Hotels, schools and swimming clubs that run several pools need a robotic pool cleaner: a corded machine that drives itself over the floor and up the walls under water, scrubs them and filters out the dirt. Staff now vacuum by hand before opening time. The operator owns the machines, runs each for up to three hours a day and pays for every repair, so its own mechanics must be able to work on them with ordinary hand tools. It is a middle-priced product: dearer than a household cleaner, but bought in numbers.

Staff lower it in by hand, lift it out full of water and sometimes haul it up by its cable. It lives in chlorinated water and dries in the sun. It travels on an existing trolley, whose bay sets the size.

The poolside supply unit and its floating cable exist. The cable has three cores (plus, minus, commands) and ends in a plug for an M25 x 1.5 panel socket. Beside the plug hangs a strain-relief hook of 5 mm wire.

The maker is a plastics moulder with an assembly shop. Its moulds may have side slides but no collapsing or unscrewing cores, and tooling has to pay back at this volume.

| Target | Limit |
|---|---|
| Volume | 4,000 a year |
| Trolley bay | 550 wide x 500 long x 330 mm high |
| Dry mass | at most 14 kg |
| Supply | 24 V DC, 200 W in all |
| Depth and sealing | 3 m, IP68 |
| Temperature | 0 to 45 °C |
| Travel speed | at least 12 m/min |
| Filtered flow | at least 250 L/min |
| Finest dirt held | 100 µm |
| Room for dirt | at least 2.5 L |
| Walls | climbs and holds on vertical tiles |
| Pull on one handhold | 200 N |
| Pull on the cable's anchorage, machine full of water | 220 N |
| Emptying the filter | no tools |
| Parts that wear on the pool's surface | changed without disturbing a watertight joint |

# The design

## What the pool and the cable allow

The supply gives 200 / 24 = 8.3 A for pumping and driving together. At 3 m the water presses with 29 kPa. Hauled out full of water the machine pulls with 220 N on its cable, but in the pool it should weigh almost nothing, or it will slide down the wall. The only thing that can press it against a wall is the water that it pumps.

## Filter, jet and foam

The machine draws water in at the bottom, through a bag, and throws it out at the top. The same flow filters and presses.

| Question | Chosen | Alternative | Why the alternative loses |
|---|---|---|---|
| Where the dirt goes | a bag that wraps round the underside of the motor unit | a canister over the outlet | hair and sand would pass the propeller before the filter |
| Where the jet points | straight away from the surface | backward, for thrust | nothing holds the machine on a wall |
| Where the foam sits | two thirds in the rollers | all beside the motors | it peels off the wall, see below |
| How it drives | one gearmotor a side, a toothed track to both rollers | a motor in each roller | four sealed drive shafts instead of two |

At 250 L/min (4.17 kg/s) through the propeller's 2,400 mm² the jet leaves at 1.74 m/s and presses with 4.17 x 1.74 = 7.2 N.

Buoyancy far from the wall tips the machine off it. I estimate that moment at 0.63 N m, which takes 0.63 / 0.175 = 3.6 N of jet. The rollers hold 1.08 L of foam, 10.6 N of lift. Moved up beside the motors, 107 mm further from the wall, it would add 1.1 N m and ask for 10 N, more than these 7.2 N.

## The propeller

It is 57 mm across with a pitch of 62 mm, in a 60 mm duct. At 2,900 rpm the pitch advances 3.0 m/s, so it moves 430 L/min without slip and 300 L/min with 30%. The motor gives 0.3 N m, 91 W at the shaft. The two inlets are 150 x 22 mm each; at 250 L/min the water enters at 0.63 m/s, 12 mm above the floor. Sprung flaps shut them when the pump stops, so that the dirt stays in, on a wall too.

## Tracks, rollers and their torque

Four sponge rollers of 102 mm scrub and grip. A 16-tooth pulley at 70 rpm drives 24-tooth wheels at 46.7 rpm: 46.7 x π x 0.102 = 15 m/min. A gear train would have to bridge 199 mm from pulley to axle on each of four corners; one T10 belt a side does it.

- **Needed:** with a friction of 1, the sponges pass on no more than the force that presses them, about 10 N of jet with a clean bag and 4 N of weight. That is 14 x 0.051 / 2 = 0.36 N m a side at the wheels, 0.24 at the pulley.
- **Given:** 1.6 N m rated, 4.5 peak. The rest is reserve for seals, track and grit.
- **Pulley:** its hub bears on the shaft's flats over 29.5 mm, with 4,500 / (2 x 29.5 x 3.57² / 3) = 18 MPa at the peak.
- **Shaft:** the peak pulls the track with 4.5 / 0.0255 = 177 N, 38 mm outside the bearing: 69 MPa in 10 mm of steel.
- **Axle:** if only the second wheel grips, the first carries both runs, 350 N. With 13 mm of lever that is 46 MPa.

Eccentric pins, 1.5 mm off centre, carry the upper idlers and set the track to 40 N.

## Three shafts out of one dry box

All three motors and the board share one box, so there is one lid joint, three shaft exits and one socket port. Depth presses the lid on to its seal; across the 88 mm span, 4 mm of PBT-GF30 sees 11 MPa; the 1.7 mm left under the seal's groove is still to be worked out. Each shaft leaves through a steel housing with two lip seals. An O-ring under its flange is squeezed by 25%.

About 65 W of loss stays in the box. Through the air inside alone (0.14 m², 10 W/m²K) that would be 46 K of rise, so each housing has a steel spigot, bedded in heat paste, that leads heat from the motor to the water.

## Lifting it wet

Two hollow handles stand on the shell. They are welded shut: flooded, they would add weight to every lift. The shell stands on the chassis with a screw on each side of every handle's foot, so that the leaning grip bends it less. I estimate 21 MPa and 4 mm for 200 N on one handle. The cable's hook takes an eye of 5 mm bar in stainless 316, welded into a 3 mm plate. An acetal eye would see 32 MPa at 220 N and age in the chlorine, and if it snapped, the machine would drop at the feet of whoever hauls it up. The steel bar sees 220 x 17 / 4 / 12.3 = 76 MPa on a straight haul and 220 x 12.5 / 2 / 12.3 = 112 MPa on a sideways one; 316 yields at 200. Four screws hold the plate, 13 mm deep in bosses of the shell, and share the straight haul at 55 N each. Four rubber diaphragms low in the end walls let the water out.

## What each piece is made of

At 4,000 a year I expect moulds to pay for most plastic parts. They are drawn for side slides only; a mould-maker has to confirm both. Side covers, side plates and centre supports are each one part used twice, turned about the vertical; the handles use one half four times.

| Pieces | Material | Process | What it asks of the shape |
|---|---|---|---|
| Shell, handles, trim, side covers, flow guide | ASA, for the sun | injection moulding | even walls of about 2.5 to 3 mm, draft |
| Chassis, base plate, drive covers | ABS | injection moulding | ribs drafted 0.6° |
| Side plates, centre supports, propeller | PP-GF30 | injection moulding | ribs instead of thick sections |
| Motor box, lid | PBT-GF30 | injection moulding | gearmotor seats milled flat, socket port tapped |
| Wheels, caps, bushes, pulleys, idlers, flaps, latches | acetal | injection moulding | pulley bore broached parallel |
| Motor guard | PP | injection moulding | all windows along one pull |
| Axles, idler pins, seal housings | stainless 316 | sawn and turned | round or hexagon bar |
| Eye for the cable's hook | stainless 316 | plate laser-cut, bar bent, the two welded and pickled | bar's ends through the plate, underside ground flat |
| Roller tubes | PVC | sawn pipe | notches and holes at the ends |
| Sponges | open-cell foam | foamed on a mandrel | plain sleeve |
| Floats | closed-cell foam | sawn | plain block and ring |
| Bag; its hoops | polyester cloth; 316 wire | die-cut and sewn; bent | hoops bent in one plane |
| Drain diaphragms | EPDM | pressed | barb that strips from the mould |
| Flap springs | stainless 301 | coiled | eight turns of 0.5 mm wire |
| Control board | FR4 | etched, soldered, coated | flat, 102 x 76 mm |

Motors, bearings, seals, tracks, sockets and screws are bought.

## Current and leads

The pump takes 5.5 A and the drives 1 A each: 7.5 A, 180 W. When the drives stall, the controller throttles the pump to stay under 8.3 A. A short lead runs from the shell's socket to a sealed plug on the box, with a loop that lets the shell lift by 120 mm.

## Building it and taking it apart

The sealed unit is built first and lowered into the chassis. Floats and shell follow, then axles, rollers, tracks, side plates and covers, and last the guard, the base plate with its bag and the flow guide with its screw.

For a sponge or a track the mechanic takes off a side cover (eight screws) and a side plate (four). The idlers then slip off and leave the track slack; to change the track, the pulley's outer flange comes off too (one screw). The propeller is reached by taking out one screw and twisting off the flow guide. The screw locks the guide to the shell: without it, bare hands could twist the guide off while the blades turn at 2,900 rpm. The motor unit is the hard job: the rollers hide four of the shell's eight screws, so tracks, rollers and shell come off before it lifts out. Whether the operator can live with that has to be asked; the unit can be swapped whole.

## Check against the brief

| Target | Verdict |
|---|---|
| 4,000 a year | not shown: moulds and parts have to be costed against a middle price |
| 550 x 500 x 330 mm | met: 489 x 452 x 294 |
| 14 kg | met: at most 12.5 kg |
| 24 V, 200 W | met: 180 W rated, limited above |
| 3 m, IP68 | to be tested |
| 0 to 45 °C | to be tested; heat at 45 °C is the risk (91 °C in the box through air alone), so the spigots' share must be worked out first; a thermistor watches it |
| 12 m/min | met: 15 |
| 250 L/min | to be tested; 300 expected with a clean bag |
| 100 µm | met: 70 µm cloth |
| 2.5 L | met: about 3 L |
| Walls | to be tested; about 0.43 kg in water, 0.03 of it for the steel eye and its screws, and 7.2 N of jet need a friction of 0.59; if wet tiles give less, the rollers need more than 72 mm of foam each |
| 200 N, 220 N | to be tested; 21 MPa expected in the handle, at most 112 in the steel eye |
| No tools for the filter | met: two latches that slide 7 mm |
| Wear parts | met for sponges, bushes and tracks |
| Ordinary hand tools | nearly met for wear parts: a cross-head screwdriver does all but the track's tension, which takes a thin 13 mm spanner (at most 4.5 mm; ordinary ones are mostly thicker), so one must be supplied or the pins' hexagon given more room; shaft seals also take guide studs and a sleeve |
| Existing cable | thread and hook fit: M25 x 1.5, 12 x 10 mm eye; the pins and the coupling must be compared with the plug |
| Three hours a day, chlorine, sun | not shown: up to 1,095 h a year; makers must state the life of brushes, seals and tracks, and the grades of ABS and PP must be proven outdoors |

Weak spots: a full bag cuts the jet, and with it the grip on walls; how full it may get has to be found in the wall test. At peak torque the track's pull exceeds twice its 40 N setting, so the slack run may jump a tooth; before release the drives must be limited to 2 N m or the track set tighter. Acetal ages in heavily chlorinated water, so wheels and bushes are spare parts; caps, pulleys, idlers, flaps and latches must be too.

design.py (build123d, millimetres) builds the pieces and their assembly, and ends with product, the parts list, where each made piece names the folder of its shop programs. Its other words: bodies: what moves as one, the first standing still; joins: how the copies of a body hold; joints: a tree, each at 0 in the pose drawn; after: joints that move first; holds_by: the pair that keeps a setting, or hand, or load; lifted: off the floor for this move; stops: copies that meet at the end of a range; couples: gears, screws, belts and cables; rolls: how it runs on the floor; springs: their two ends; cables: drawn only; order: each copy with the way it comes from, and how far; show: about six seconds of the product at work; comes_out: pulls right out; along: threaded on before the wire is fixed; yearly: how many are made in a year; spec: the ratings, loads, sizes and flows of such a product; drives: what moves each axis. Part 1 of 3:

FILE: design.py
"""Corded wall-climbing pool cleaner: x along the rollers, -y forward, z up."""

import math
from functools import cache

from build123d import *


WALL = 3  # covers and shell
DRAFT = 1
RIB_DRAFT = 0.6
FOOT = (Align.CENTER, Align.CENTER, Align.MIN)

# Screws for plastics: diameter, length, pilot, clearance hole, boss
FRAME_SCREW = (4.2, 16, 3.3, 4.6, 9)
IDLER_SCREW = (4.2, 45, 3.3, 4.6, 12)
COVER_SCREW = (3.5, 13, 2.7, 4, 7.5)
SMALL_SCREW = (2.9, 9.5, 2.3, 3.3, 6.5)
M4_CLEAR, WASHER_T = 4.5, 1

# Rollers
AXLE_Y, AXLE_Z = 175, 51
AXLE_D, AXLE_LENGTH, AXLE_CHAMFER = 10, 458, 1
SPONGE_D, SPONGE_X, SPONGE_LENGTH, SPONGE_EDGE, SPONGE_STRETCH = 102, 13, 169, 3, 3
TUBE_D, TUBE_WALL, TUBE_X, TUBE_LENGTH = 75, 2, 10, 173
NOTCH_W, NOTCH_DEPTH, NOTCH_R = 12, 12, 4
SPIGOT_D, SPIGOT_LENGTH = TUBE_D - 2 * TUBE_WALL - 0.3, 20
BUTTON_D, BUTTON_AT, BUTTON_HOLE, BUTTON_BARB, TONGUE_W = 6, 16, 6.5, 0.7, 10
FLOOD_D, FLOOD_R = 8, 27  # holes that let the air out of the rollers
FLANGE_D, FLANGE_T, CAP_D = 85, 3, 82
WHEEL_X, WHEEL_FACE, WHEEL_RIM_BORE = TUBE_X + TUBE_LENGTH, 22, 64
HUB_D, WHEEL_HUB = 20, 27.5
BUSH_D, BUSH_BORE, BUSH_LENGTH, BUSH_COLLAR = 14, 10.3, 7, 2
BUSH_SEAT, BUSH_PLAY, BUSH_BARB, BUSH_SLIT = 4.6, 0.2, 0.4, 2.8
CAP_RECESS = 1.5
CORE_SIZE, CORE_SQUEEZE = (16, 72), 0.5  # bore and length of the foam in each roller
WELD_SHEAR = 0.1  # what the flange's bead melts off the wheel's rim

# Track: a T10 x 1050 timing belt with ribs on its back; distances from its pitch line
PITCH, WHEEL_TEETH, PULLEY_TEETH = 10, 24, 16
TRACK_X, TRACK_W = 187, 20
TRACK_INSIDE, TRACK_TOOTH, TRACK_BACK, TRACK_RIB = 0.9, 3.4, 1.6, 3.1
WHEEL_R, PULLEY_R = (n * PITCH / (2 * math.pi) for n in (WHEEL_TEETH, PULLEY_TEETH))
DRIVE_Z = 146
IDLER_PRESS = 0.2  # idlers and guide rollers sink so far into the track
IDLER_D, IDLER_X, IDLER_W, IDLER_BORE, IDLER_LAND = 43, 186, 22, 10.25, 16
IDLER_Y, IDLER_Z = 56.3, AXLE_Z + WHEEL_R + TRACK_RIB + IDLER_D / 2 - IDLER_PRESS
GUIDE_Y, GUIDE_Z = 62, AXLE_Z - WHEEL_R + TRACK_TOOTH + IDLER_D / 2 - IDLER_PRESS
JOURNAL_D, JOURNAL_X, JOURNAL_END = 10, IDLER_X - 0.3, IDLER_X + IDLER_W + 0.3  # the steel that they turn on
HEX_AF, HEX_LENGTH, PIN_CHAMFER, PIN_HOLE, DOWEL_LENGTH, DOWEL_SLOT = 13, 7, 0.5, 4.3, 40, 1.2
THROW, THROW_ANGLE = 1.5, 45  # the two eccentric idler pins take up or give 4.2 of track
PULLEY_X, PULLEY_HUB_X, PULLEY_HUB, PULLEY_FLANGE, PULLEY_FLANGE_D = 184, 178.5, 29.5, 2.5, 56

# Top shell
SHELL_X, SHELL_TOP, SHELL_CROWN = 186, 233, 13
SHOULDER_Y, SHOULDER_Z, SHOULDER_R, SKIRT_Z, SKIRT_DRAFT = 153, 151, 12, 128, 4
SEAT_Z, SEAT_D, OUTLET_D = 234, 86, 65.2
PEG_W, PEG_Z = 9, 227.5
DUCT_PINS, DUCT_PIN_D, DUCT_PIN, DUCT_SOCKET_Z = [(27, 27), (-27, -27)], 5.2, 18, 208  # set the outlet to the pump
WELL_X, WELL_D, WELL_FLOOR = -130, 60, 200
SEAT_BLEND, PAD_BLEND, WELL_BLEND = 15, 8, 2.5
SOCKET_X, SOCKET_Z, SOCKET_TILT, SOCKET_BARREL = -122, 211.5, 35, 25
SOCKET_BACK, SOCKET_LEAD = 22, (-24, -15)  # its depth, and where its lead leaves
HOOK_X, HOOK_SIDE, HOOK_FLOOR = -70, 33, 228.5
EYE_PLATE, EYE_D, EYE_OPENING, EYE_BEND = 3, 5, (12, 10), 8  # the opening's width, and its height over the plate
HOOK_PITCH = 18
HOOK_SCREWS = [(HOOK_X + a * HOOK_PITCH / 2, b * HOOK_PITCH / 2) for a in (-1, 1) for b in (-1, 1)]
TRIM_OUTLINE = [(-97, 60), (97, 60), (105, 76), (76, 114), (-76, 114), (-105, 76)]
TRIM_HEIGHT, TRIM_FLOOR, TRIM_BEVEL = 4.5, 204, (2.4, 11)
TRIM_SCREWS = [(x, 85) for x in (-60, 60)]
LEDGE_X, LEDGE_SLOT, LEDGES = 180.5, 5.2, ((100, 174), (138, 147))  # y and z: a screw on each side of every handle's foot
SHELL_SEATS = [(a * LEDGE_X, b * y, z) for y, z in LEDGES for a in (-1, 1) for b in (-1, 1)]
TAPE_W, TAPE_T = 5, 3  # the sponge tape between shell and chassis

# Handles
GRIP_Y, GRIP_Z, HANDLE_LEAN = 175, 264.5, 32
LEG_X, LEG_LENGTH, ELBOW_R, HANDLE_WALL = 142, 91, 56, 2.5
ELBOW_SECTION, GRIP_SECTION = (60, 48, 22), (37, 36, 16.5)  # wide, thick, corner
GRIP_X, ELBOW_X = 50, 63
HANDLE_SCREW_Z, HANDLE_PILOT = 16.5, 14
LIP_T, LIP_H, LIP_PLAY, DIRECTOR_W, DIRECTOR_H = 1, 1.5, 0.15, 0.5, 0.35  # the weld's step and its energy director

# Flow guide and propeller
GUIDE_COLLAR_D, GUIDE_SHOULDER, GUIDE_TUBE_D, GUIDE_TOP = 83, 247, 64, 263
GUIDE_LOCK, GUIDE_LOCK_FLOOR = (0, -36), 2.5  # the screw that keeps hands from twisting the guide off
DUCT_D, DUCT_Z, VANES, VANE_DEPTH = 60, 224, 14, 12
PROPELLER_D, PROPELLER_Z, PROPELLER_HUB_D, PROPELLER_HUB, PROPELLER_FIT_Z = 57, 225, 14, 19.7, 9
BLADES, BLADE_SWEEP, BLADE_PITCH, BLADE_T = 3, 95, 62, 2.6

# Side covers and side plates
COVER_X, COVER_MAX_X, COVER_FACE_R, COVER_FACE_Z = SHELL_X + 0.3, 245, 375, 50
ARCH_R, ARCH_Z, BAND_SLOPE = 205.5, 16, 10
COVER_CORNER, COVER_TIP = (157, 149), (123, 94)
COVER_NOTCH, COVER_TAB = [(84, 107), (51, 105)], (48, 70)
COVER_POSTS = [(s * y, z) for y, z in ((62, 148), (82, 162), (80, 188)) for s in (-1, 1)]
COVER_TOP_SCREW, COVER_LOW_SCREW, COVER_POST_X = (0, 205.5), (0, 104), 200
COVER_GROOVES = [((0, 197), (0, 133)), *(((s * a, b), (s * c, d)) for a, b, c, d in ((55, 189, 42, 131), (103, 169, 79, 132)) for s in (-1, 1))]
PLATE_X, PLATE_FACE_X, ARM_Y, ARM_Z, ARM_R = 213, 234, 178, 52, 26
PLATE_KNEE, PLATE_HUMP = (82, 91), (68, 126)
PLATE_POST, POST_D, POST_X, SOCKET_DEPTH = (62, 76), 11, 212.5, 3
IDLER_BOLT = (IDLER_Y + THROW * math.cos(math.radians(THROW_ANGLE)), IDLER_Z - THROW * math.sin(math.radians(THROW_ANGLE)))
IDLER_AXES, IDLER_POSTS, GUIDE_POSTS, PLATE_POSTS = ([(s * y, z) for s in (-1, 1)] for y, z in ((IDLER_Y, IDLER_Z), IDLER_BOLT, (GUIDE_Y, GUIDE_Z), PLATE_POST))
IDLER_SCREW_X = JOURNAL_END + HEX_LENGTH + 3.7

# Chassis
CHASSIS_X, CHASSIS_Y, CHASSIS_Z, CHASSIS_WALL = 175, 115, 12, 3.8
FLANGE_Z = 84  # the motor box's seats
FLARE_Z, FLARE_Y, FLARE_TOP, CHASSIS_TOP, SHELL_GAP = 104, 149.2, 134, 217.5, 2
BOX_SEAT = (164, 66)
SHAFT_SLOT, SLOT_PLAY, DRIVE_COVER_X, DRIVE_COVER_SIZE = 25.6, 0.15, 169, (8.8, 33)
DRAIN_Y, DRAIN_Z, DRAIN_D = 89, 42, 30
SUPPORT_Y, SUPPORT_PAD, SUPPORT_SCREWS = 115.3, 22, (44, 94)

# Motor unit
BOX_X, BOX_Y, BOX_WALL, BOX_CORNER, BOX_FLANGE = 157.7, 48, 4, 8, 11
BOX_TOP, BOX_END_TOP, HUMP_X, RAMP_X = 198, 178, 46, 62
MOTOR_FACE_X, PUMP_FACE_Z = 152, BOX_TOP - BOX_WALL
LID_Z = FLANGE_Z - BOX_WALL
BOX_RIBS = (30, 90, 146)
LID_SCREWS = [(a * x, b * y) for x, y in (*((x, BOX_Y + 5.5) for x in BOX_RIBS), (BOX_X + 5.5, 20)) for a in (-1, 1) for b in (-1, 1)]
LID_CORD, LID_GROOVE_W, LID_GROOVE_DEPTH = 3, 3.9, 2.3
SPIGOT_GAP = 0.3  # to the motor's face, so that the screws always clamp the moulded wall
HOUSING_D, HOUSING_T, HOUSING_NOSE_D, HOUSING_NOSE, HOUSING_SPIGOT_D, HOUSING_SPIGOT = 54, 6, 25, 21.5, 30.5, BOX_WALL - SPIGOT_GAP
SEAL_D, SEAL_W, SEAL_STOP, BEARING_STOP, WEB_D = 19, 7, 6.9, 5.7, 16
HOUSING_BORE = SEAL_D - 0.01  # M7 for the 6800 bearing
SHAFT_PLAY = 0.02  # f7: the bearing slides on to the gearmotor's shaft
PILOT_D, PILOT_H, MOTOR_PCD = 22, 2, 36
RING_BORE, RING_CORD = 44, 2
GEARMOTOR_D, GEARMOTOR_LENGTH, DRIVE_SHAFT_D, DRIVE_FLATS = 45, 108, 10, 7
CRADLES = ((112, GEARMOTOR_D), (66, GEARMOTOR_D - 2))  # under the gearbox and under the can
SEAT_W = GEARMOTOR_D + 2
PUMP_D, PUMP_LENGTH, PUMP_SHAFT_D, PUMP_FLATS = 76, 100, 8, 6
HUB_FIT, HUB_PLAY = 0.04, 0.15  # each shaft stands out of its hub, so that its screw clamps steel
PORT_AT, PORT_D, PORT_CORE, PORT_THREAD = (84, -27), 16, 14.5, 9  # M16 x 1.5, for the box socket
LEAD_D, LEAD_Y, LEAD_Z = 6, -62, 204
BOARD_X, BOARD_Z, BOARD_SIZE, BOARD_CORNER, BOARD_T, BOARD_HOLE = 97, 92, (102, 76), 3, 1.6, 3.2
BOARD_HOLES = [(a * 46, b * 33) for a in (-1, 1) for b in (-1, 1)]
FLOAT_SIZE, FLOAT_EDGE, FLOAT_Y, FLOAT_Z, FLOAT_SQUEEZE = (180, 22, 68), 3, 50, 124, 1
GUARD_X, GUARD_Y, GUARD_Z, GUARD_T, GUARD_WING, GUARD_SLOPE = 150, 57, 72, 2, 43, 55
GUARD_PITCH, GUARD_WINDOW, GUARD_SCREW_X = 15, 11, 120

# Base plate and bag
BASE_X, BASE_Y, BASE_Z = 171.2, 111.2, 22
BAG_X, BAG_Y, CLOTH_T, SEAM, SEAM_NOTCH = 152, 103, 1, 10, 6  # inside the cloth
HEM_Z, HEM_W, ELASTIC_T, HEM_FOAM, HEM_SQUEEZE = BASE_Z + WALL + 1, 10, 2.5, 4, 1.2
RIM_X, RIM_Y, RIM_T, RIM_TOP, BEAD, BEAD_Z = BAG_X - ELASTIC_T, BAG_Y - ELASTIC_T, 2.3, 42, 2.1, HEM_Z + HEM_W + 0.5
COLLAR_X, COLLAR_Y = (size + CLOTH_T + HEM_FOAM - HEM_SQUEEZE for size in (BAG_X, BAG_Y))
SHELF_Z, COLLAR_T, COLLAR_TOP = BASE_Z + WALL, 1.9, 37
INLET_X, INLET_Y, INLET_SIZE, INLET_TOP, INLET_WALL = 55, 72, (150, 22), 44, 2.5
HINGE_OFFSET, KNUCKLE_D, FLAP_T, FLAP_OPEN, PIN_D, PIN_LENGTH = 3.8, 7, 2, 70, 3, 16
HINGE_Y, HINGE_Z = INLET_Y + INLET_SIZE[1] / 2 + INLET_WALL + HINGE_OFFSET, INLET_TOP + FLAP_T / 2
FLAP_LENGTH, EAR_T = INLET_SIZE[0] + 6, 3.5
SPRING_WIRE, SPRING_D, SPRING_TURNS, SPRING_PITCH, SPRING_LEGS, SPRING_LEAN, SPRING_FREE = 0.5, 7, 8, 0.55, (12, 9), 1, 70  # 4 N mm shut, 8 N mm open
MANDREL_D, MANDREL_LENGTH = 5.8, 6
LATCH_X, LATCH_SIZE, LATCH_TRAVEL, LATCH_TONGUE, LATCH_BOSS_D = 141, (56, 26, 3.5), 7, 18, 8
LATCH_PLAY = 0.5  # under and over the tongue in its slot, with the plate on the shelf
FRAME_X, FRAME_Y, FRAME_TOP, FRAME_WIRE, FRAME_BEND, FRAME_SOCKET = 140.5, 96.5, 119, 3, 12, 13
FRAME_HEIGHT, FOOT_BEND, FOOT_TIP, STIRRUP_X = FRAME_TOP - BASE_Z - WALL, 4.5, 130.5, 133.5
BAG_TOP, BAG_SADDLE_Y, BAG_SADDLE_Z, BAG_BEND = FRAME_TOP + FRAME_WIRE / 2, 57, 66, 2


def tan(degrees):
    return math.tan(math.radians(degrees))


def ends(x):
    """The right and the left plane at x, looking outward, with z up."""
    return [Plane((s * x, 0, 0), x_dir=(0, s, 0), z_dir=(s, 0, 0)) for s in (1, -1)]


def level(z):
    return Plane.XY.offset(z)


def corners(x, y):
    return [(a * x, b * y) for a in (-1, 1) for b in (-1, 1)]


def revolved(profile, mode=Mode.ADD):
    """Revolves (r, z) corners about z in the part that is being built."""
    with BuildSketch(Plane.XZ) as section:
        Polygon(*profile, align=None)
    revolve(section.sketch, Axis.Z, mode=mode)


def boss(d, height, mode=Mode.ADD, draft=RIB_DRAFT):
    """A drafted boss or recess at the current locations; a negative height hangs down."""
    Cone(d / 2, d / 2 - abs(height) * tan(draft), abs(height), rotation=(0 if height > 0 else 180, 0, 0), align=FOOT, mode=mode)


def bore(d, depth):
    """A straight hole from the current locations; a negative depth goes down."""
    Cylinder(d / 2, abs(depth), rotation=(0 if depth > 0 else 180, 0, 0), align=FOOT, mode=Mode.SUBTRACT)


def rib(length, width, height, mode=Mode.ADD, draft=RIB_DRAFT):
    """A drafted rib or slot at the current locations; a negative height hangs down."""
    less = abs(height) * tan(draft)
    block = Solid.make_wedge(length, abs(height), width, less, less, length - less, width - less)
    add(Rot(90 if height > 0 else -90, 0, 0) * Pos(-length / 2, 0, -width / 2) * block, mode=mode)


def flatted(d, across):
    """The section of a shaft with two flats."""
    with BuildSketch() as section:
        Circle(d / 2)
        Rectangle(across, 2 * d, mode=Mode.INTERSECT)
    return section.sketch


# ---------------------------------------------------------------- shell, handles and what sits on top

HANDLE_PLACE = Pos(0, GRIP_Y, GRIP_Z) * Rot(90 - HANDLE_LEAN, 0, 0)
LEG_SEATS = [Plane(HANDLE_PLACE * Pos(x, -LEG_LENGTH, 0) * Rot(-90, 0, 0)) for x in (-LEG_X, LEG_X)]
SOCKET_PLACE = Pos(SOCKET_X, 0, SOCKET_Z) * Rot(0, -SOCKET_TILT, 0)
TURNS = [Rot(0, 0, 0), Rot(0, 0, 180)]
HANDLE_SCREWS = [turn * seat.location * Pos(0, y, -WALL) * Rot(180, 0, 0) for turn in TURNS for seat in LEG_SEATS for y in (-HANDLE_SCREW_Z, HANDLE_SCREW_Z)]


@cache
def vault(inset):
    """The shell's crowned arch, inset from its outer face, running on past its ends and its skirt."""
    reach, depth = SHELL_X + 44, 50
    with BuildPart() as body:
        for x in (-reach, 0, reach):
            rise = SHELL_TOP - SHELL_CROWN * (x / SHELL_X) ** 2 - SHOULDER_Z
            radius = (SHOULDER_Y**2 + rise**2) / (2 * rise)
            skirt = [(SHOULDER_Y - inset - h * tan(SKIRT_DRAFT), SHOULDER_Z + h) for h in (-depth, 2 * depth)]
            with BuildSketch(Plane.YZ.offset(x)) as section:
                with Locations((0, SHOULDER_Z + rise - radius)):
                    Circle(radius - inset, mode=Mode.ADD)
                Polygon(*skirt, *[(-y, z) for y, z in skirt[::-1]], align=None, mode=Mode.INTERSECT)
                fillet(section.vertices().group_by(Axis.Y)[-1], SHOULDER_R - inset)
        loft()
    return body.part


@cache
def shell_body(inset):
    """The arch with the outlet's seat, the handles' pads, the socket's well and the pockets of hook and trim."""
    with BuildPart() as body:
        add(vault(inset))
        revolved([(0, SEAT_Z - 16), (SEAT_D / 2 + 24 - 1.8 * inset, SEAT_Z - 16), (SEAT_D / 2 - 0.3 * inset, SEAT_Z - inset), (0, SEAT_Z - inset)])
        wide, thick, corner = ELBOW_SECTION
        for turn in TURNS:
            for seat in LEG_SEATS:
                for depth in (inset, 26):
                    grow = 1 + depth * tan(HANDLE_LEAN + 2) - 1.2 * inset
                    with BuildSketch(Plane(turn * seat.location).offset(-depth)):
                        RectangleRounded(wide + 2 * grow, thick + 2 * grow, corner + grow)
                loft()
        with BuildPart(mode=Mode.SUBTRACT):
            with Locations((WELL_X, 0, WELL_FLOOR - inset)):
                Cone(WELL_D / 2 - 1 + inset, WELL_D / 2 + 1 + inset, 40, align=FOOT)
            split(bisect_by=Plane(SOCKET_PLACE).offset(-inset), keep=Keep.TOP)
        if not inset:  # the skin flows into the seat, the well and the pads
            for spots, radius in (([(0, 0)], SEAT_BLEND), ([(WELL_X, 0)], WELL_BLEND), (corners(LEG_X, 124), PAD_BLEND)):
                outlines = body.faces().sort_by(lambda face: len(face.inner_wires()))[-1].inner_wires()
                fillet([edge for x, y in spots for edge in outlines.sort_by(lambda w: (w.bounding_box().center() - (x, y, SHELL_TOP)).length)[0].edges()], radius)
        with Locations((HOOK_X, 0, HOOK_FLOOR + 10 - inset)):
            rib(HOOK_SIDE + 1.5 + 2 * inset, HOOK_SIDE + 1.5 + 2 * inset, -10, Mode.SUBTRACT, DRAFT)
        with Locations([(x, s * y, TRIM_FLOOR + 14 - inset) for x, y in TRIM_SCREWS for s in (-1, 1)]):
            boss(SMALL_SCREW[4] + 1.2 + 1.6 * inset, -14, Mode.SUBTRACT, DRAFT)
    return body.part


@cache
def shell_holes():
    """Holes through the shell's sloping seats, drawn along the pull of the mould"""
    with BuildPart() as holes:
        with BuildSketch(*[level(p.position.Z - 3) * Pos(p.position.X, p.position.Y + math.copysign(0.8, p.position.Y)) for p in HANDLE_SCREWS]):
            SlotOverall(5.8, FRAME_SCREW[3], rotation=90)
        extrude(amount=9, taper=-DRAFT)
        with BuildSketch(level(SOCKET_Z - 12)):
            with Locations((SOCKET_X + 0.9, 0)):
                Ellipse(SOCKET_BARREL / 2 - 1.1, SOCKET_BARREL / 2 + 0.3)
        with BuildSketch(level(SOCKET_Z + 10)):
            with Locations((SOCKET_X + 0.9, 0)):
                Ellipse(SOCKET_BARREL / 2 - 0.8, SOCKET_BARREL / 2 + 0.6)
        loft()
    return holes.part


def make_top_shell():
    with BuildPart() as shell:
        add(shell_body(0))
        add(shell_body(WALL), mode=Mode.SUBTRACT)
        with BuildPart():  # bosses that stand on the chassis' ledges
            with Locations([(x, y, z + 30) for x, y, z in SHELL_SEATS]):
                boss(FRAME_SCREW[4] + 0.4, -30)
            outer, top = FLOAT_Y + FLOAT_SIZE[1] - FLOAT_SQUEEZE, FLOAT_Z + FLOAT_SIZE[2] - FLOAT_SQUEEZE
            with Locations([(a, b, SHELL_TOP) for a, b in corners(BOX_RIBS[0], (FLOAT_Y + outer) / 2)]):  # fingers and fences that keep the floats in
                rib(2.8, outer - FLOAT_Y + 2, top - SHELL_TOP)
            with Locations((0, LEAD_Y, top)):  # wedge slots that keep the lead from the propeller
                rib(3 * BOX_RIBS[0], LEAD_D + 0.5, 12, Mode.SUBTRACT, 2)
            with Locations([(0, s * (outer + 0.85), SHELL_TOP) for s in (-1, 1)]):
                rib(2 * BOX_RIBS[0] + 30, 2.9, top - 16 - SHELL_TOP)
            with Locations([(x, y, SEAT_Z) for x, y in DUCT_PINS]):  # sockets for the motor box's pins
                boss(DUCT_PIN_D + 4.2, DUCT_SOCKET_Z - SEAT_Z)
            with Locations((*GUIDE_LOCK, SEAT_Z)):  # bosses for the screws of the flow guide and the cable's eye
                boss(SMALL_SCREW[4], -10)
            with Locations([(x, y, HOOK_FLOOR) for x, y in HOOK_SCREWS]):
                boss(FRAME_SCREW[4] + 0.4, -16)
            add(shell_body(WALL / 2), mode=Mode.INTERSECT)
        with Locations((0, 0, SKIRT_Z)):
            Box(2 * SHELL_X, 400, 200, align=FOOT, mode=Mode.INTERSECT)
        with Locations(SHELL_SEATS):
            bore(FRAME_SCREW[2], 14)
        with Locations([(x, y, DUCT_SOCKET_Z) for x, y in DUCT_PINS]):
            boss(DUCT_PIN_D + 0.1, SEAT_Z - WALL - DUCT_SOCKET_Z, Mode.SUBTRACT)
            boss(DUCT_PIN_D + 1.8, 2, Mode.SUBTRACT, 30)
        with Locations((0, 0, SEAT_Z - WALL - 1)):
            bore(OUTLET_D, 10)
        with Locations([(s * (DUCT_D / 2 + 3.5), 0, SEAT_Z - WALL) for s in (-1, 1)]):  # pegs of the twist lock
            rib(6.6, PEG_W, PEG_Z - SEAT_Z + WALL, draft=DRAFT)
        add(shell_holes(), mode=Mode.SUBTRACT)
        with Locations([(x, s * y, TRIM_FLOOR) for x, y in TRIM_SCREWS for s in (-1, 1)]):
            bore(SMALL_SCREW[3], -WALL)
        with Locations([(x, y, HOOK_FLOOR) for x, y in HOOK_SCREWS]):
            bore(FRAME_SCREW[2], -14.5)
        with Locations((*GUIDE_LOCK, SEAT_Z)):
            bore(SMALL_SCREW[2], -8.5)
        with Locations((WELL_X - 21, 0, WELL_FLOOR)):  # the well's drain
            bore(4, -WALL)
    return shell.part


@cache
def handle_body(inset):
    """The whole handle in its own plane: the grip along x, the legs toward -y."""
    elbow, grip = ([wide - 2 * inset, thick - 2 * inset, corner - inset] for wide, thick, corner in (ELBOW_SECTION, GRIP_SECTION))
    with BuildPart() as body:
        with BuildSketch(Plane.YZ):
            RectangleRounded(*grip)
        extrude(amount=GRIP_X + inset / 2)
        for x, full in ((GRIP_X + inset / 2, 0), (GRIP_X + 2.5 + inset * 0.75, 0.43), (GRIP_X + 7 + inset * 0.6, 0.82), (ELBOW_X + inset / 3, 1)):
            with BuildSketch(Plane.YZ.offset(x)):
                RectangleRounded(*(g + (e - g) * full for g, e in zip(grip, elbow)))
        loft()
        with BuildLine():
            FilletPolyline((ELBOW_X + inset / 3, 0), (LEG_X, 0), (LEG_X, -LEG_LENGTH), radius=ELBOW_R)
        with BuildSketch(Plane.YZ.offset(ELBOW_X + inset / 3)):
            RectangleRounded(*elbow)
        sweep()
        if inset:
            split(bisect_by=Plane((0, inset - LEG_LENGTH, 0), z_dir=(0, 1, -tan(DRAFT))), keep=Keep.TOP)
        mirror(about=Plane.YZ)
    return body.part


def handle_seam(outer, inner, x=0, keep=Keep.TOP):
    """The band of the halves' seam between two insets from the handle's skin, on one side of x."""
    outside, inside = (section(handle_body(inset), Plane.XY) for inset in (outer, inner))
    with BuildSketch() as band:
        add(outside)
        add(inside, mode=Mode.SUBTRACT)
        split(bisect_by=Plane.YZ.offset(x), keep=keep)
    return band.sketch


def make_handle_half():
    """Four alike: two are welded ultrasonically into a sealed float. One end's lip and energy director meet the other end's step."""
    land = HANDLE_WALL - LIP_T - LIP_PLAY
    step, lip = handle_seam(land, HANDLE_WALL + 0.5, LIP_PLAY, Keep.BOTTOM), handle_seam(HANDLE_WALL - LIP_T, HANDLE_WALL, 2 * LIP_PLAY)
    root, crest = (handle_seam((land - wide) / 2, (land + wide) / 2) for wide in (DIRECTOR_W, 0.1))
    with BuildPart() as half:
        add(handle_body(0))
        add(handle_body(HANDLE_WALL), mode=Mode.SUBTRACT)
        with BuildPart():  # screw ports in the feet
            with BuildSketch(Plane.XZ.offset(LEG_LENGTH - 1)):
                with Locations([(x, HANDLE_SCREW_Z) for x in (-LEG_X, LEG_X)]):
                    Circle(3.9)
                    Trapezoid(8.2, 12, 90 - DRAFT, rotation=180, align=(Align.CENTER, Align.MAX))
            extrude(amount=-15.5)
            add(handle_body(HANDLE_WALL / 2), mode=Mode.INTERSECT)
        split(bisect_by=Plane.XY, keep=Keep.TOP)
        extrude(step, amount=LIP_H + 0.2, dir=(0, 0, 1), mode=Mode.SUBTRACT)  # the weld's joint
        extrude(lip, amount=LIP_H, dir=(0, 0, -1))
        loft([root, Pos(0, 0, -DIRECTOR_H) * crest], ruled=True)
        with Locations(Plane.XZ.offset(LEG_LENGTH)):
            with Locations([(x, HANDLE_SCREW_Z) for x in (-LEG_X, LEG_X)]):
                bore(FRAME_SCREW[2], -HANDLE_PILOT)
    return half.part


@cache
def trim_body(inset):
    with BuildPart() as body:
        with BuildSketch(level(190)):
            Polygon(*TRIM_OUTLINE, align=None)
            offset(amount=-0.3 - inset, kind=Kind.INTERSECTION)
        extrude(amount=45, taper=RIB_DRAFT)
        add(vault(inset - TRIM_HEIGHT), mode=Mode.INTERSECT)
        top = body.faces().filter_by(GeomType.PLANE, reverse=True).sort_by(SortBy.AREA)[-1]
        chamfer(top.edges(), TRIM_BEVEL[1] - inset, TRIM_BEVEL[0] - 0.2 * inset, reference=top)
    return body.part


def make_trim_panel():
    with BuildPart() as trim:
        add(trim_body(0))
        add(trim_body(2.5), mode=Mode.SUBTRACT)
        add(vault(-0.2), mode=Mode.SUBTRACT)
        with BuildPart():
            with Locations([(x, y, TRIM_FLOOR + 16) for x, y in TRIM_SCREWS]):
                boss(SMALL_SCREW[4] + 0.3, -16)
            add(trim_body(1.2), mode=Mode.INTERSECT)
        with Locations([(x, y, TRIM_FLOOR) for x, y in TRIM_SCREWS]):
            bore(SMALL_SCREW[2], 8.5)
    return trim.part


def make_cable_hook():
    """The steel eye that takes the floating cable's strain relief: a bow of round bar, welded into a plate; z = 0 is the floor of its pocket."""
    leg, top = (EYE_OPENING[0] + EYE_D) / 2, EYE_PLATE + EYE_OPENING[1] + EYE_D / 2
    with BuildPart() as hook:
        with BuildSketch():
            RectangleRounded(HOOK_SIDE, HOOK_SIDE, 2.5)
            with Locations([(x - HOOK_X, y) for x, y in HOOK_SCREWS]):
                Circle(FRAME_SCREW[3] / 2, mode=Mode.SUBTRACT)
        extrude(amount=EYE_PLATE)
        with BuildLine(Plane.YZ):
            FilletPolyline((-leg, 0), (-leg, top), (leg, top), (leg, 0), radius=EYE_BEND)
        with BuildSketch():
            with Locations((0, -leg)):
                Circle(EYE_D / 2)
        sweep()
    return hook.part


def guide_slot():
    """The L slot of the twist lock, with its detent"""
    foot, peg, roof = DUCT_Z - SEAT_Z, PEG_Z - SEAT_Z, 0.3 - WALL
    with BuildSketch() as slot:
        Polygon((-PEG_W / 2 - 0.2, peg - 0.1), (5, peg - 0.1), (5.6, peg + 0.35), (6.4, peg + 0.35), (8, peg - 0.8), (8, foot), (20.5, foot), (20.5, roof), (-PEG_W / 2 - 0.2, roof), align=None)
    return slot.sketch


def make_flow_guide():
    """Duct and grille over the propeller; z = 0 is the shell's seat."""
    collar, tube, duct = GUIDE_COLLAR_D / 2, GUIDE_TUBE_D / 2, DUCT_D / 2
    shoulder, top, foot = (z - SEAT_Z for z in (GUIDE_SHOULDER, GUIDE_TOP, DUCT_Z))
    with BuildPart() as guide:
        with BuildSketch(Plane.XZ) as section:
            Polygon((duct + 0.15, foot), (tube + 0.3, foot), (tube + 0.55, shoulder - 2.4), (collar - 2.8, shoulder - 3.4), (collar - 2.3, 0), (collar, 0),
                    (collar - 0.5, shoulder - 1.3), (tube + 0.6, shoulder), (tube, top), (duct - 0.3, top), align=None)
            fillet(section.vertices().filter_by(lambda v: v.X > collar - 1 and v.Y > 1), 4)
            fillet(section.vertices().filter_by(lambda v: collar - 3 < v.X < collar - 2.5 and v.Y < shoulder - 3), 1.8)
        revolve(axis=Axis.Z)
        with Locations((GUIDE_LOCK[0], GUIDE_LOCK[1] + 0.2, shoulder - 2.3)):  # the well of the screw that locks it to the shell
            rib(10, 8, 2.3 - shoulder)
        with Locations((*GUIDE_LOCK, shoulder + 1)):
            boss(6.2, GUIDE_LOCK_FLOOR - shoulder - 1, Mode.SUBTRACT)
        with Locations((*GUIDE_LOCK, 0)):
            bore(SMALL_SCREW[3], shoulder)
        with Locations((0, 0, top)):
            boss(13, -VANE_DEPTH - 0.5)
        with Locations((0, 0, top - 0.5)):
            with PolarLocations((duct + 6) / 2, VANES):
                rib(duct - 4.5, 1.6, -VANE_DEPTH)
        with Locations((0, 0, top - 0.5 - VANE_DEPTH)):
            boss(9, VANE_DEPTH - 2, Mode.SUBTRACT, DRAFT)
        with BuildSketch(*ends(20)):
            add(guide_slot())
        extrude(amount=14, mode=Mode.SUBTRACT)
    return guide.part


def helicoid(radii, heights, angles):
    """Radial sections from one radius and height to another, carried along the blades' screw through the angles."""
    with BuildPart() as body:
        for k in range(7):
            angle = angles[0] + (angles[1] - angles[0]) * k / 6
            with BuildSketch(Plane(Pos(0, 0, BLADE_PITCH * angle / 360) * Rot(0, 0, -angle) * Plane.XZ.location)):
                Polygon((radii[0], heights[0]), (radii[1], heights[0]), (radii[1], heights[1]), (radii[0], heights[1]), align=None)
        loft()
    return body.part


def under_blades():
    """All that lies under the blades' middle faces, and under a ramp from each blade's top down to the next one's foot."""
    low, rise, step, radii = 0.3 + BLADE_T / 2, BLADE_PITCH * BLADE_SWEEP / 360, 360 / BLADES, (PUMP_FLATS / 2 + 2, PROPELLER_D / 2 + 5)
    climb = [(BLADE_SWEEP * k / 6, low + rise * k / 6) for k in range(7)]
    ramp = [(BLADE_SWEEP + (step - BLADE_SWEEP) * k / 2, low + rise * (1 - k / 2)) for k in range(3)]
    with BuildPart() as room:
        for run in (climb, ramp):
            for angle, height in run:
                with BuildSketch(Plane(Rot(0, 0, -angle) * Plane.XZ.location)):
                    Polygon((radii[0], -5), (radii[1], -5), (radii[1], height), (radii[0], height), align=None)
            loft()
    return [Rot(0, 0, k * step) * room.part for k in range(BLADES)]


def make_propeller():
    """Three left-handed blades: turning anticlockwise they throw the water up, and its swirl tightens the flow guide"""
    with BuildPart() as propeller:
        with PolarLocations(0, BLADES):
            add(helicoid((PROPELLER_HUB_D / 2 - 1.5, PROPELLER_D / 2 + 1), (0.3, 0.3 + BLADE_T), (0, BLADE_SWEEP)))
        Cylinder(PROPELLER_D / 2, PROPELLER_HUB, align=FOOT, mode=Mode.INTERSECT)
        boss(PROPELLER_HUB_D, PROPELLER_HUB)
        with BuildPart():  # under the blades the hub is drafted the other way
            add(under_blades())
            Cone(PROPELLER_HUB_D / 2 + 0.1, PROPELLER_HUB_D / 2 + 0.3, PROPELLER_HUB, align=FOOT, mode=Mode.INTERSECT)
        extrude(flatted(PUMP_SHAFT_D + HUB_FIT, PUMP_FLATS + HUB_FIT), amount=PROPELLER_HUB, mode=Mode.SUBTRACT)
        extrude(level(PROPELLER_HUB) * flatted(PUMP_SHAFT_D + 0.2, PUMP_FLATS + 0.2), amount=-3.5, taper=DRAFT, mode=Mode.SUBTRACT)
        Cone(PUMP_SHAFT_D / 2 + 0.8, PUMP_SHAFT_D / 2 + 0.2, 1.5, align=FOOT, mode=Mode.SUBTRACT)
    return propeller.part


# ---------------------------------------------------------------- side covers and side plates


@cache
def cover_body(inset, side_inset):
    """The right cover's dome: a conical band, a face that curves outward on its way down, and two corners cut under."""
    (y0, z0), (y1, z1) = COVER_CORNER, COVER_TIP
    slope, depth = (y0 - y1) / (z0 - z1), COVER_MAX_X - COVER_X + 5
    with BuildPart() as body:
        with Locations(Plane.YZ.offset(COVER_X) * Pos(0, ARCH_Z) * Rot(0, 0, -90)):
            boss(2 * (ARCH_R - inset), depth, draft=BAND_SLOPE)
        with BuildSketch(Plane.YZ.offset(COVER_X)):
            wedge = [(y0 + (z - z0) * slope - 1.17 * side_inset, z) for z in (20, 240)]
            Polygon(*wedge, *[(-y, z) for y, z in wedge[::-1]], align=None)
        extrude(amount=depth, taper=3, mode=Mode.INTERSECT)
        with Locations((COVER_MAX_X - COVER_FACE_R, 0, COVER_FACE_Z)):
            Cylinder(COVER_FACE_R - inset, 500, rotation=(90, 0, 180), mode=Mode.INTERSECT)
    return body.part


COVER_SCREWS = [*((COVER_POST_X, y, z) for y, z in (*COVER_POSTS, COVER_TOP_SCREW)), (PLATE_FACE_X, *COVER_LOW_SCREW)]


def make_side_cover():
    with BuildPart() as cover:
        add(cover_body(0, 0))
        fillet(cover.edges().sort_by(lambda e: e.bounding_box().max.Z * (e.center().X > COVER_X + 10) * (e.length > 200))[-1], 4)
        add(cover_body(WALL, WALL), mode=Mode.SUBTRACT)
        with BuildSketch(Plane.YZ.offset(COVER_X)) as under:  # what lies under the lower edge
            past = [2 * tip - notch for tip, notch in zip(COVER_TIP, COVER_NOTCH[0])]
            edge = [(past[0], 0), tuple(past), *COVER_NOTCH, COVER_TAB]
            Polygon(*edge, *[(-y, z) for y, z in edge[::-1]], align=None)
            for (y, z), radius in zip((*COVER_NOTCH, COVER_TAB), (40, 12, 8)):
                fillet(under.vertices().filter_by(lambda v: abs(abs(v.X) - y) + abs(v.Y - z) < 0.1), radius)
            offset(amount=2.5)
        extrude(amount=COVER_MAX_X - COVER_X + 1, taper=2.6, mode=Mode.SUBTRACT)
        with BuildPart():
            with Locations([Plane.YZ.offset(x) * Pos(y, z) for x, y, z in COVER_SCREWS]):
                Cone(5.5, 5.9, 38, align=FOOT)
            add(cover_body(WALL / 2, WALL / 2), mode=Mode.INTERSECT)
        with Locations([Plane.YZ.offset(x + WALL) * Pos(y, z) for x, y, z in COVER_SCREWS]):
            Cone(3.6, 4, 38, align=FOOT, mode=Mode.SUBTRACT)
            bore(COVER_SCREW[3], -WALL)
        with BuildPart(mode=Mode.SUBTRACT):  # the fan of grooves
            with BuildSketch(Plane.YZ.offset(COVER_POST_X)):
                for a, b in COVER_GROOVES:
                    SlotCenterPoint(((a[0] + b[0]) / 2, (a[1] + b[1]) / 2), a, 4.5)
            extrude(amount=COVER_MAX_X - COVER_POST_X)
            add(cover_body(1, 1), mode=Mode.SUBTRACT)
    return cover.part


@cache
def plate_body(inset):
    """The right side plate's outside: two round-ended arms and a hump behind the cover."""
    with BuildPart() as body:
        with BuildSketch(Plane.YZ.offset(PLATE_X)) as outline:
            with BuildLine():
                top = Polyline((0, PLATE_HUMP[1]), PLATE_HUMP, PLATE_KNEE, tangent_to((ARM_Y, ARM_Z), ARM_R, PLATE_KNEE, 1))
                TangentArc(top @ 1, (ARM_Y, ARM_Z - ARM_R), tangent=top % 1)
                Line((ARM_Y, ARM_Z - ARM_R), (0, ARM_Z - ARM_R))
                mirror(about=Plane.YZ)
            make_face()
            fillet(outline.vertices().filter_by(lambda v: (round(abs(v.X)), round(v.Y)) in (PLATE_HUMP, PLATE_KNEE)), 16)
            if inset:
                offset(amount=-inset)
        extrude(amount=PLATE_FACE_X - PLATE_X - inset, taper=3)
        fillet(body.faces().sort_by(Axis.X)[-1].edges(), 11 - inset)
    return body.part


def tangent_to(centre, radius, point, side):
    """Where a line from the point touches the circle."""
    dy, dz = point[0] - centre[0], point[1] - centre[1]
    angle = math.atan2(dz, dy) - side * math.acos(radius / math.hypot(dy, dz))
    return centre[0] + radius * math.cos(angle), centre[1] + radius * math.sin(angle)


def dowel_sockets(x, d, depth, mode=Mode.ADD, draft=RIB_DRAFT):
    """Slotted bosses or recesses at the guide rollers: they bear the dowels' ends up, and leave them free along y."""
    with BuildSketch(Plane.YZ.offset(x)) as slots:
        with Locations(GUIDE_POSTS):
            SlotCenterToCenter(DOWEL_SLOT, d)
    extrude(slots.sketch, amount=depth, taper=draft, mode=mode)


def make_side_plate():
    """Carries the ends of the axles, idler pins and guide rollers' dowels."""
    outer, mouth, hex_end = Plane.YZ.offset(PLATE_FACE_X), POST_X - SOCKET_DEPTH, JOURNAL_END + HEX_LENGTH
    axles = [(s * AXLE_Y, AXLE_Z) for s in (-1, 1)]
    with BuildPart() as plate:
        add(plate_body(0))
        add(plate_body(WALL), mode=Mode.SUBTRACT)
        with BuildPart():
            with Locations(outer):
                with Locations(axles):
                    boss(17, PLATE_X - PLATE_FACE_X)
                with Locations(PLATE_POSTS):
                    boss(16, PLATE_X - PLATE_FACE_X)
                with Locations(IDLER_POSTS):
                    boss(16, hex_end - PLATE_FACE_X)
                with Locations(COVER_LOW_SCREW):
                    boss(COVER_SCREW[4], -12)
                with Locations([(y, ARM_Z + 15) for y in (-140, -105, 0, 105, 140)]):
                    rib(2, 100, -17)
                with Locations((0, AXLE_Z + 5)):
                    rib(2 * AXLE_Y, 2, -17)
            dowel_sockets(PLATE_FACE_X, JOURNAL_D + 4.4, PLATE_X - PLATE_FACE_X)
            add(plate_body(WALL / 2), mode=Mode.INTERSECT)
        with Locations(Plane.YZ.offset(PLATE_X)):
            with Locations(PLATE_POSTS):
                boss(15, mouth - PLATE_X)
            with Locations(axles):
                Cone(AXLE_D / 2 + 0.2, AXLE_D / 2 + 0.05, AXLE_LENGTH / 2 + 0.5 - PLATE_X, align=FOOT, mode=Mode.SUBTRACT)
                Cone(AXLE_D / 2 + 1, AXLE_D / 2 - 1, 2, align=FOOT, mode=Mode.SUBTRACT)
        with Locations([Plane.YZ.offset(mouth) * Pos(y, z) for y, z in PLATE_POSTS]):
            boss(POST_D + 0.2, SOCKET_DEPTH, Mode.SUBTRACT, 3)
        dowel_sockets(PLATE_X, JOURNAL_D + 3.9, JOURNAL_END - PLATE_X)
        dowel_sockets(JOURNAL_END, JOURNAL_D + 0.3, CHASSIS_X + DOWEL_LENGTH + 0.6 - JOURNAL_END, Mode.SUBTRACT)
        dowel_sockets(JOURNAL_END, JOURNAL_D + 1.4, 1, Mode.SUBTRACT, 45)
        dowel_sockets(JOURNAL_END, JOURNAL_D - 0.5, PLATE_FACE_X - WALL - 0.5 - JOURNAL_END, Mode.SUBTRACT, 3)
        with Locations(outer):
            for places, seat in ((PLATE_POSTS, POST_X + WALL), (IDLER_POSTS, IDLER_SCREW_X)):
                with Locations(places):
                    boss(9.6, seat - PLATE_FACE_X, Mode.SUBTRACT)
                    bore(FRAME_SCREW[3], POST_X - PLATE_FACE_X)
            with Locations(COVER_LOW_SCREW):
                bore(COVER_SCREW[2], -12)
    return plate.part


# ---------------------------------------------------------------- chassis


def lean(z):
    """How far the chassis' walls have leaned at this height, from the level of the box's seats."""
    return (z - FLANGE_Z) * tan(RIB_DRAFT)


def end_wall(z):
    """The x of the end wall's inner face."""
    return CHASSIS_X - CHASSIS_WALL + lean(z)


def chassis_side(inset):
    """The long wall's line from the lower edge to the top of its flare."""
    lower = [(CHASSIS_Y - inset + lean(z), z) for z in (CHASSIS_Z, FLARE_Z + 0.4 * inset)]
    return [*lower, (FLARE_Y - inset, FLARE_TOP - 2.8 + 0.4 * inset), (FLARE_Y - inset, FLARE_TOP)]


@cache
def chassis_room():
    """All that lies within the chassis' walls, above the shelf."""
    side = chassis_side(CHASSIS_WALL)
    side += [(side[-1][0] + 1.5, 230)]
    end = [(end_wall(z), z) for z in (SHELF_Z + WALL, 230)]
    with BuildPart() as room:
        for plane, line, mode in ((Plane.YZ, side, Mode.ADD), (Plane.XZ, end, Mode.INTERSECT)):
            with BuildSketch(plane):
                Polygon(*line, *[(-u, z) for u, z in line[::-1]], align=None)
            extrude(amount=200, both=True, mode=mode)
    return room.part


@cache
def chassis_openings():
    """Drain holes and latch slots in the end walls."""
    with BuildPart() as openings:
        with BuildSketch(*ends(CHASSIS_X)):
            with Locations([(s * DRAIN_Y, DRAIN_Z) for s in (-1, 1)]):
                Circle(DRAIN_D / 2 - 3)
                Circle(4.5, mode=Mode.SUBTRACT)
                Rectangle(DRAIN_D, 2.6, mode=Mode.SUBTRACT)
                Rectangle(2.6, DRAIN_D, mode=Mode.SUBTRACT)
                Circle(2.1)
            with Locations((0, BASE_Z - LATCH_SIZE[2] / 2)):
                Rectangle(LATCH_TONGUE + 2, LATCH_SIZE[2] + 2 * LATCH_PLAY)
        extrude(amount=end_wall(SHELF_Z) - CHASSIS_X - 0.2, taper=DRAFT)
    return openings.part


def make_chassis():
    side, column = [*chassis_side(0), (FLARE_Y, SHELL_TOP + 10)], FLANGE_Z - SHELF_Z - WALL
    with BuildPart() as chassis:
        with BuildSketch(Plane.YZ):
            Polygon(*side, *[(-y, z) for y, z in side[::-1]], align=None)
        extrude(amount=CHASSIS_X, both=True)
        with BuildPart(mode=Mode.INTERSECT):  # the end walls follow the shell, and press into its tape
            add(shell_body(WALL + SHELL_GAP))
            Box(2 * SHELL_X, 400, FLARE_TOP, align=FOOT)
        add(chassis_room(), mode=Mode.SUBTRACT)
        with Locations((0, 0, 240)):  # the long walls end at the top of their flare
            rib(2 * end_wall(240), 400, FLARE_TOP - 240, Mode.SUBTRACT)
        with Locations((0, 0, CHASSIS_Z)):  # the base plate's room, under the shelf that stops it
            rib(2 * BASE_X + 1.3, 2 * BASE_Y + 1.3, SHELF_Z - CHASSIS_Z, Mode.SUBTRACT)
        with Locations((0, 0, SHELF_Z + WALL)):  # the collar that presses the bag's hem on to the base plate's rim, all round
            rib(2 * (COLLAR_X + COLLAR_T), 2 * (COLLAR_Y + COLLAR_T), COLLAR_TOP - SHELF_Z - WALL)
        with Locations((0, 0, SHELF_Z)):
            rib(2 * COLLAR_X + 0.1, 2 * COLLAR_Y + 0.1, COLLAR_TOP - SHELF_Z, Mode.SUBTRACT)
            rib(2 * COLLAR_X + 3, 2 * COLLAR_Y + 3, WALL, Mode.SUBTRACT, 30)
        with Locations([(x, y, SHELF_Z + WALL) for x, y in corners(*BOX_SEAT)]):  # cored columns, on which the motor box sits
            boss(FRAME_SCREW[4] + 0.8, column)
        with Locations([(x, y, SHELF_Z + WALL) for x, y in corners(BOX_SEAT[0] + 5.8, BOX_SEAT[1])]):
            rib(6, 3, column)
        with Locations([(x, y, FLANGE_Z) for x, y in corners(*BOX_SEAT)]):
            bore(FRAME_SCREW[2], -14)
        with Locations([(x, y, SHELF_Z) for x, y in corners(*BOX_SEAT)]):
            boss(5, column + WALL - 16, Mode.SUBTRACT)
        with Locations([(0, s * (SUPPORT_Y - 1), CHASSIS_Z) for s in (-1, 1)]):  # pads of the centre supports
            Box(SUPPORT_PAD, 2, FLARE_Z - 2 - CHASSIS_Z, align=FOOT)
        with Locations([Plane((0, s * SUPPORT_Y, z), z_dir=(0, s, 0)) for s in (-1, 1) for z in SUPPORT_SCREWS]):
            bore(COVER_SCREW[3], -5)
        with Locations(ends(CHASSIS_X)):
            for places, d, x in ((PLATE_POSTS, POST_D, POST_X), (IDLER_POSTS, IDLER_SCREW[4], JOURNAL_X), (GUIDE_POSTS, JOURNAL_D + 5.5, JOURNAL_X)):
                with Locations(places):
                    boss(d, x - CHASSIS_X)
                    with PolarLocations(0, 2, angular_range=180):
                        rib(d + 7, 1.8, JOURNAL_X - 0.5 - CHASSIS_X)
            with Locations(GUIDE_POSTS):  # the dowels are pressed in down to the wall
                bore(JOURNAL_D - 0.08, JOURNAL_X - CHASSIS_X)
            with Locations(COVER_POSTS):
                boss(COVER_SCREW[4] + 0.5, COVER_POST_X - CHASSIS_X)
            with Locations([(s * y, z - 1.85) for y, z in LEDGES for s in (-1, 1)]):  # ledges for the shell, with a gusset on each side
                rib(15, 3.7, SHELL_X - 1 - CHASSIS_X)
            with Locations([(s * y + side, z - 7) for y, z in LEDGES for s in (-1, 1) for side in (-6, 6)]):
                rib(2, 10, SHELL_X - 2 - CHASSIS_X)
        with Locations([plane * Pos(y, z) for plane in ends(JOURNAL_X) for y, z in GUIDE_POSTS]):
            boss(JOURNAL_D + 1, -1, Mode.SUBTRACT, 45)
        with Locations([plane * Pos(y, z) for plane in ends(JOURNAL_X) for y, z in IDLER_POSTS]):
            bore(IDLER_SCREW[2], IDLER_SCREW_X - IDLER_SCREW[1] - 0.8 - JOURNAL_X)
        for x, places, (_, length, pilot, *_) in ((POST_X, PLATE_POSTS, FRAME_SCREW), (COVER_POST_X, COVER_POSTS, COVER_SCREW)):
            with Locations([plane * Pos(y, z) for plane in ends(x + 2 - length) for y, z in places]):  # pilots, cored on to the posts' roots
                bore(pilot, length - 2)
                boss(pilot - 0.05, CHASSIS_X - 2 + length - x, Mode.SUBTRACT)
        for y, z in LEDGES:
            with BuildSketch(level(z)):
                with Locations(corners(LEDGE_X + 3, y)):
                    SlotCenterToCenter(6, LEDGE_SLOT)
            extrude(amount=2.5 * WALL, both=True, mode=Mode.SUBTRACT)
        with BuildSketch(*ends(CHASSIS_X)):  # slots that the seal housings come down
            with Locations((0, DRIVE_Z)):
                Circle(SHAFT_SLOT / 2)
                Trapezoid(SHAFT_SLOT + 160 * tan(RIB_DRAFT), 80, 90 - RIB_DRAFT, rotation=180, align=(Align.CENTER, Align.MAX))
        extrude(amount=-5, mode=Mode.SUBTRACT)
        add(chassis_openings(), mode=Mode.SUBTRACT)
    return chassis.part

def drive_cover_groove():
    """The room that the chassis' end wall takes in the drive cover's +y edge."""
    with BuildPart() as groove:
        with BuildSketch(Plane((0, SHAFT_SLOT / 2 - SLOT_PLAY, DRIVE_Z), x_dir=(-1, 0, 0), z_dir=(0, 1, -tan(RIB_DRAFT)))):
            heights = (DRIVE_Z, CHASSIS_TOP + 5)
            Polygon(*[(SLOT_PLAY - end_wall(z), z - DRIVE_Z) for z in heights], *[(-CHASSIS_X - SLOT_PLAY, z - DRIVE_Z) for z in heights[::-1]], align=None)
        extrude(amount=30, dir=(0, 1, 0), taper=-DRAFT)
    return groove.part


def make_drive_cover():
    """An H that slides down over the end wall on to the seal housing: it shuts the slot, and takes the side cover's top screw"""
    (thick, wide), inside, low = DRIVE_COVER_SIZE, Plane.YZ.offset(DRIVE_COVER_X), DRIVE_Z + 5
    floor = DRIVE_COVER_X + thick - 2.8
    with BuildPart() as cover:
        with BuildSketch(inside):
            with Locations((0, low)):
                Rectangle(wide, CHASSIS_TOP + 5 - low, align=(Align.CENTER, Align.MIN))
            with Locations((0, DRIVE_Z)):
                Circle(HOUSING_NOSE_D / 2, mode=Mode.SUBTRACT)
        extrude(amount=thick, taper=DRAFT)
        add(vault(WALL + SHELL_GAP), mode=Mode.INTERSECT)
        add([drive_cover_groove(), mirror(drive_cover_groove(), Plane.XZ, mode=Mode.PRIVATE)], mode=Mode.SUBTRACT)
        with BuildSketch(inside):
            with Locations((0, low)):
                Rectangle(SHAFT_SLOT - 5, CHASSIS_TOP - 5 - low, align=(Align.CENTER, Align.MIN))
            with Locations((0, DRIVE_Z)):
                Circle(HOUSING_NOSE_D / 2 + 2.6, mode=Mode.SUBTRACT)
        extrude(amount=floor - DRIVE_COVER_X, taper=DRAFT, mode=Mode.SUBTRACT)
        with Locations(Plane.YZ.offset(floor) * Pos(*COVER_TOP_SCREW)):
            boss(COVER_SCREW[4] + 0.5, COVER_POST_X - floor)
            boss(4, COVER_POST_X - floor - COVER_SCREW[1], Mode.SUBTRACT)
        with Locations(Plane.YZ.offset(COVER_POST_X) * Pos(*COVER_TOP_SCREW)):
            bore(COVER_SCREW[2], 2 - COVER_SCREW[1])
    return cover.part


def make_centre_support():
    """Holds the middle of the rear axle, between the two half rollers."""
    hub_r, half, brow = 27, TUBE_X - FLANGE_T - BUSH_COLLAR + CAP_RECESS - 0.5, (133, 117)
    foot = [(SUPPORT_Y + 1, FLARE_Z - 1.5), (SUPPORT_Y + 1, BASE_Z)]
    with BuildPart() as support:
        with BuildSketch(Plane.YZ) as outline:
            with BuildLine():
                edge = Polyline(tangent_to((AXLE_Y, AXLE_Z), hub_r, brow, 1), brow, *foot, tangent_to((AXLE_Y, AXLE_Z), hub_r, foot[1], -1))
                TangentArc(edge @ 1, edge @ 0, tangent=edge % 1)
            make_face()
        extrude(amount=3.4, taper=DRAFT)
        with BuildSketch(Plane.YZ.offset(1.5)):
            add(outline.sketch_local)
            offset(amount=-2.5)
        extrude(amount=3, mode=Mode.SUBTRACT)
        with Locations(Plane.YZ * Pos(AXLE_Y, AXLE_Z)):
            boss(17, half)
            Cone(AXLE_D / 2 + 0.1, AXLE_D / 2 + 0.3, half, align=FOOT, mode=Mode.SUBTRACT)
        with Locations(Plane.YZ * Pos(SUPPORT_Y + 1.5, (BASE_Z + FLARE_Z) / 2 - 1)):  # foot and screw ports
            rib(3, FLARE_Z - 2 - BASE_Z, 9)
        with Locations((0, SUPPORT_Y + 0.5, (BASE_Z + FLARE_Z) / 2 - 1)):
            Box(17, 1, FLARE_Z - 3 - BASE_Z)
        mirror(about=Plane.YZ)
        with Locations([Plane((0, SUPPORT_Y, z), z_dir=(0, 1, 0)) for z in SUPPORT_SCREWS]):
            Cylinder(COVER_SCREW[4] / 2, 13, align=FOOT)
            bore(COVER_SCREW[2], 11.5)
    return support.part


def make_drain_diaphragm():
    """Lets the water out when the robot is lifted; z = 0 lies on the chassis' end wall"""
    wall = round(CHASSIS_X - end_wall(DRAIN_Z), 1)
    with BuildPart() as diaphragm:
        revolved([(0, 2.2), (3, 2.2), (DRAIN_D / 2, 1), (DRAIN_D / 2, 0), (2, 0), (2, -wall), (2.7, -wall), (2.7, -wall - 0.6), (1.4, -wall - 4), (0, -wall - 4)])
    return diaphragm.part


# ---------------------------------------------------------------- rollers and tracks


def toothed(radius, teeth):
    """A T10 pulley's outline, with a groove on +x; with its draft it has the true size under the middle of the track."""
    outside = radius - TRACK_INSIDE + TRACK_W / 2 * tan(RIB_DRAFT)
    with BuildSketch() as outline:
        Circle(outside)
        with PolarLocations(outside, teeth):
            Polygon((0.5, -3.5), (0.5, 3.5), (-2.7, 2.05), (-2.7, -2.05), align=None, mode=Mode.SUBTRACT)
    return outline.sketch


def spigot_buttons(way, r, crest):
    """Two round buttons, ramped toward the spigot's end."""
    near, far = way * (BUTTON_AT - BUTTON_D), way * (BUTTON_AT + BUTTON_D / 2 + 0.5)
    with BuildPart() as buttons:
        revolved([(r - 1.5, near), (crest, near), (crest, way * (BUTTON_AT - 1.5)), (r - 0.8, far), (r - 1.5, far)])
        with Locations((0, 0, way * BUTTON_AT)):
            Cylinder(BUTTON_D / 2, TUBE_D, rotation=(90, 0, 0), mode=Mode.INTERSECT)
    return buttons.part


def roller_spigot(way):
    """The ring that goes into the roller tube from z = 0: a lug drives the tube by its notch, and buttons on two tongues snap into its holes"""
    r, length, crest = SPIGOT_D / 2, way * SPIGOT_LENGTH, TUBE_D / 2 - TUBE_WALL + BUTTON_BARB
    revolved([(r - 2.6, 0), (r, 0), (r - 0.2, length - way), (r - 0.9, length), (r - 2.3, length)])
    with Locations((TUBE_D / 2 - 1.8, 0)):
        rib(2.6, NOTCH_W - 0.3, way * (NOTCH_DEPTH - 4))
    with Locations([(x, y, length) for x, y in corners(TONGUE_W / 2 + 1, r - 1.5)]):
        rib(2, 6, way * (0.5 - SPIGOT_LENGTH), Mode.SUBTRACT)
    add(spigot_buttons(way, r, crest))


def make_belt_wheel():
    """z = 0 lies on the roller tube's end."""
    top = FLANGE_T + WHEEL_FACE
    with BuildPart() as wheel:
        extrude(level(FLANGE_T) * toothed(WHEEL_R, WHEEL_TEETH), amount=WHEEL_FACE, taper=RIB_DRAFT)
        with Locations((0, 0, top)):
            boss(WHEEL_RIM_BORE, -WHEEL_FACE, Mode.SUBTRACT)
        revolved([(0, 0), (FLANGE_D / 2, 0), (FLANGE_D / 2, FLANGE_T - 0.8), (WHEEL_R - 0.5, FLANGE_T), (0, FLANGE_T)])
        roller_spigot(-1)
        with Locations((0, 0, FLANGE_T)):  # hub and ribs
            boss(HUB_D, WHEEL_HUB - FLANGE_T)
            with PolarLocations((HUB_D + WHEEL_RIM_BORE) / 4, 6, start_angle=7.5):
                rib((WHEEL_RIM_BORE - HUB_D) / 2 + 2, 2, WHEEL_FACE - 4)
        boss(BUSH_D + 1.8, WHEEL_HUB - BUSH_SEAT, Mode.SUBTRACT)
        bore(BUSH_D, WHEEL_HUB)
        with PolarLocations(FLOOD_R, 6, start_angle=37.5):
            bore(FLOOD_D, FLANGE_T)
    return wheel.part


def make_wheel_flange():
    """An open ring, through which the roller's air leaves; welded ultrasonically into the wheel's rim, by a shear joint; z = 0 lies on the teeth's ends."""
    rim = WHEEL_RIM_BORE / 2
    with BuildPart() as flange:
        revolved([(rim - 2, 0.8), (rim - 1.9, -3), (rim - 0.5, -3), (rim - 0.05, -2), (rim - 0.05, -1.15), (rim + WELD_SHEAR, -1), (rim + WELD_SHEAR, 0),
                  (WHEEL_R - 0.5, 0), (FLANGE_D / 2, 0.8), (FLANGE_D / 2, FLANGE_T), (rim - 1.9, FLANGE_T)])
        fillet(flange.faces().sort_by(Axis.Z)[-1].outer_wire().edges(), 1)
    return flange.part


def make_roller_cap():
    """Shuts the inner end of a roller; z = 0 lies on the tube's end."""
    face = CAP_RECESS - FLANGE_T
    with BuildPart() as cap:
        revolved([(0, face), (HUB_D / 2 + 2, face), (HUB_D / 2 + 4, -FLANGE_T), (CAP_D / 2, -FLANGE_T), (CAP_D / 2, 0), (HUB_D / 2 + 5, 0), (HUB_D / 2 + 3, CAP_RECESS),
                  (HUB_D / 2, CAP_RECESS), (HUB_D / 2 - 0.1, face + BUSH_SEAT), (0, face + BUSH_SEAT)])
        roller_spigot(1)
        with PolarLocations((HUB_D + SPIGOT_D) / 4 - 1, 6, start_angle=15):
            rib((SPIGOT_D - HUB_D) / 2 - 1, 2, face + BUSH_SEAT - 0.3)
        with Locations((0, 0, face)):
            bore(BUSH_D, BUSH_SEAT)
        with PolarLocations(FLOOD_R, 6, start_angle=45):
            bore(FLOOD_D, -FLANGE_T)
    return cap.part
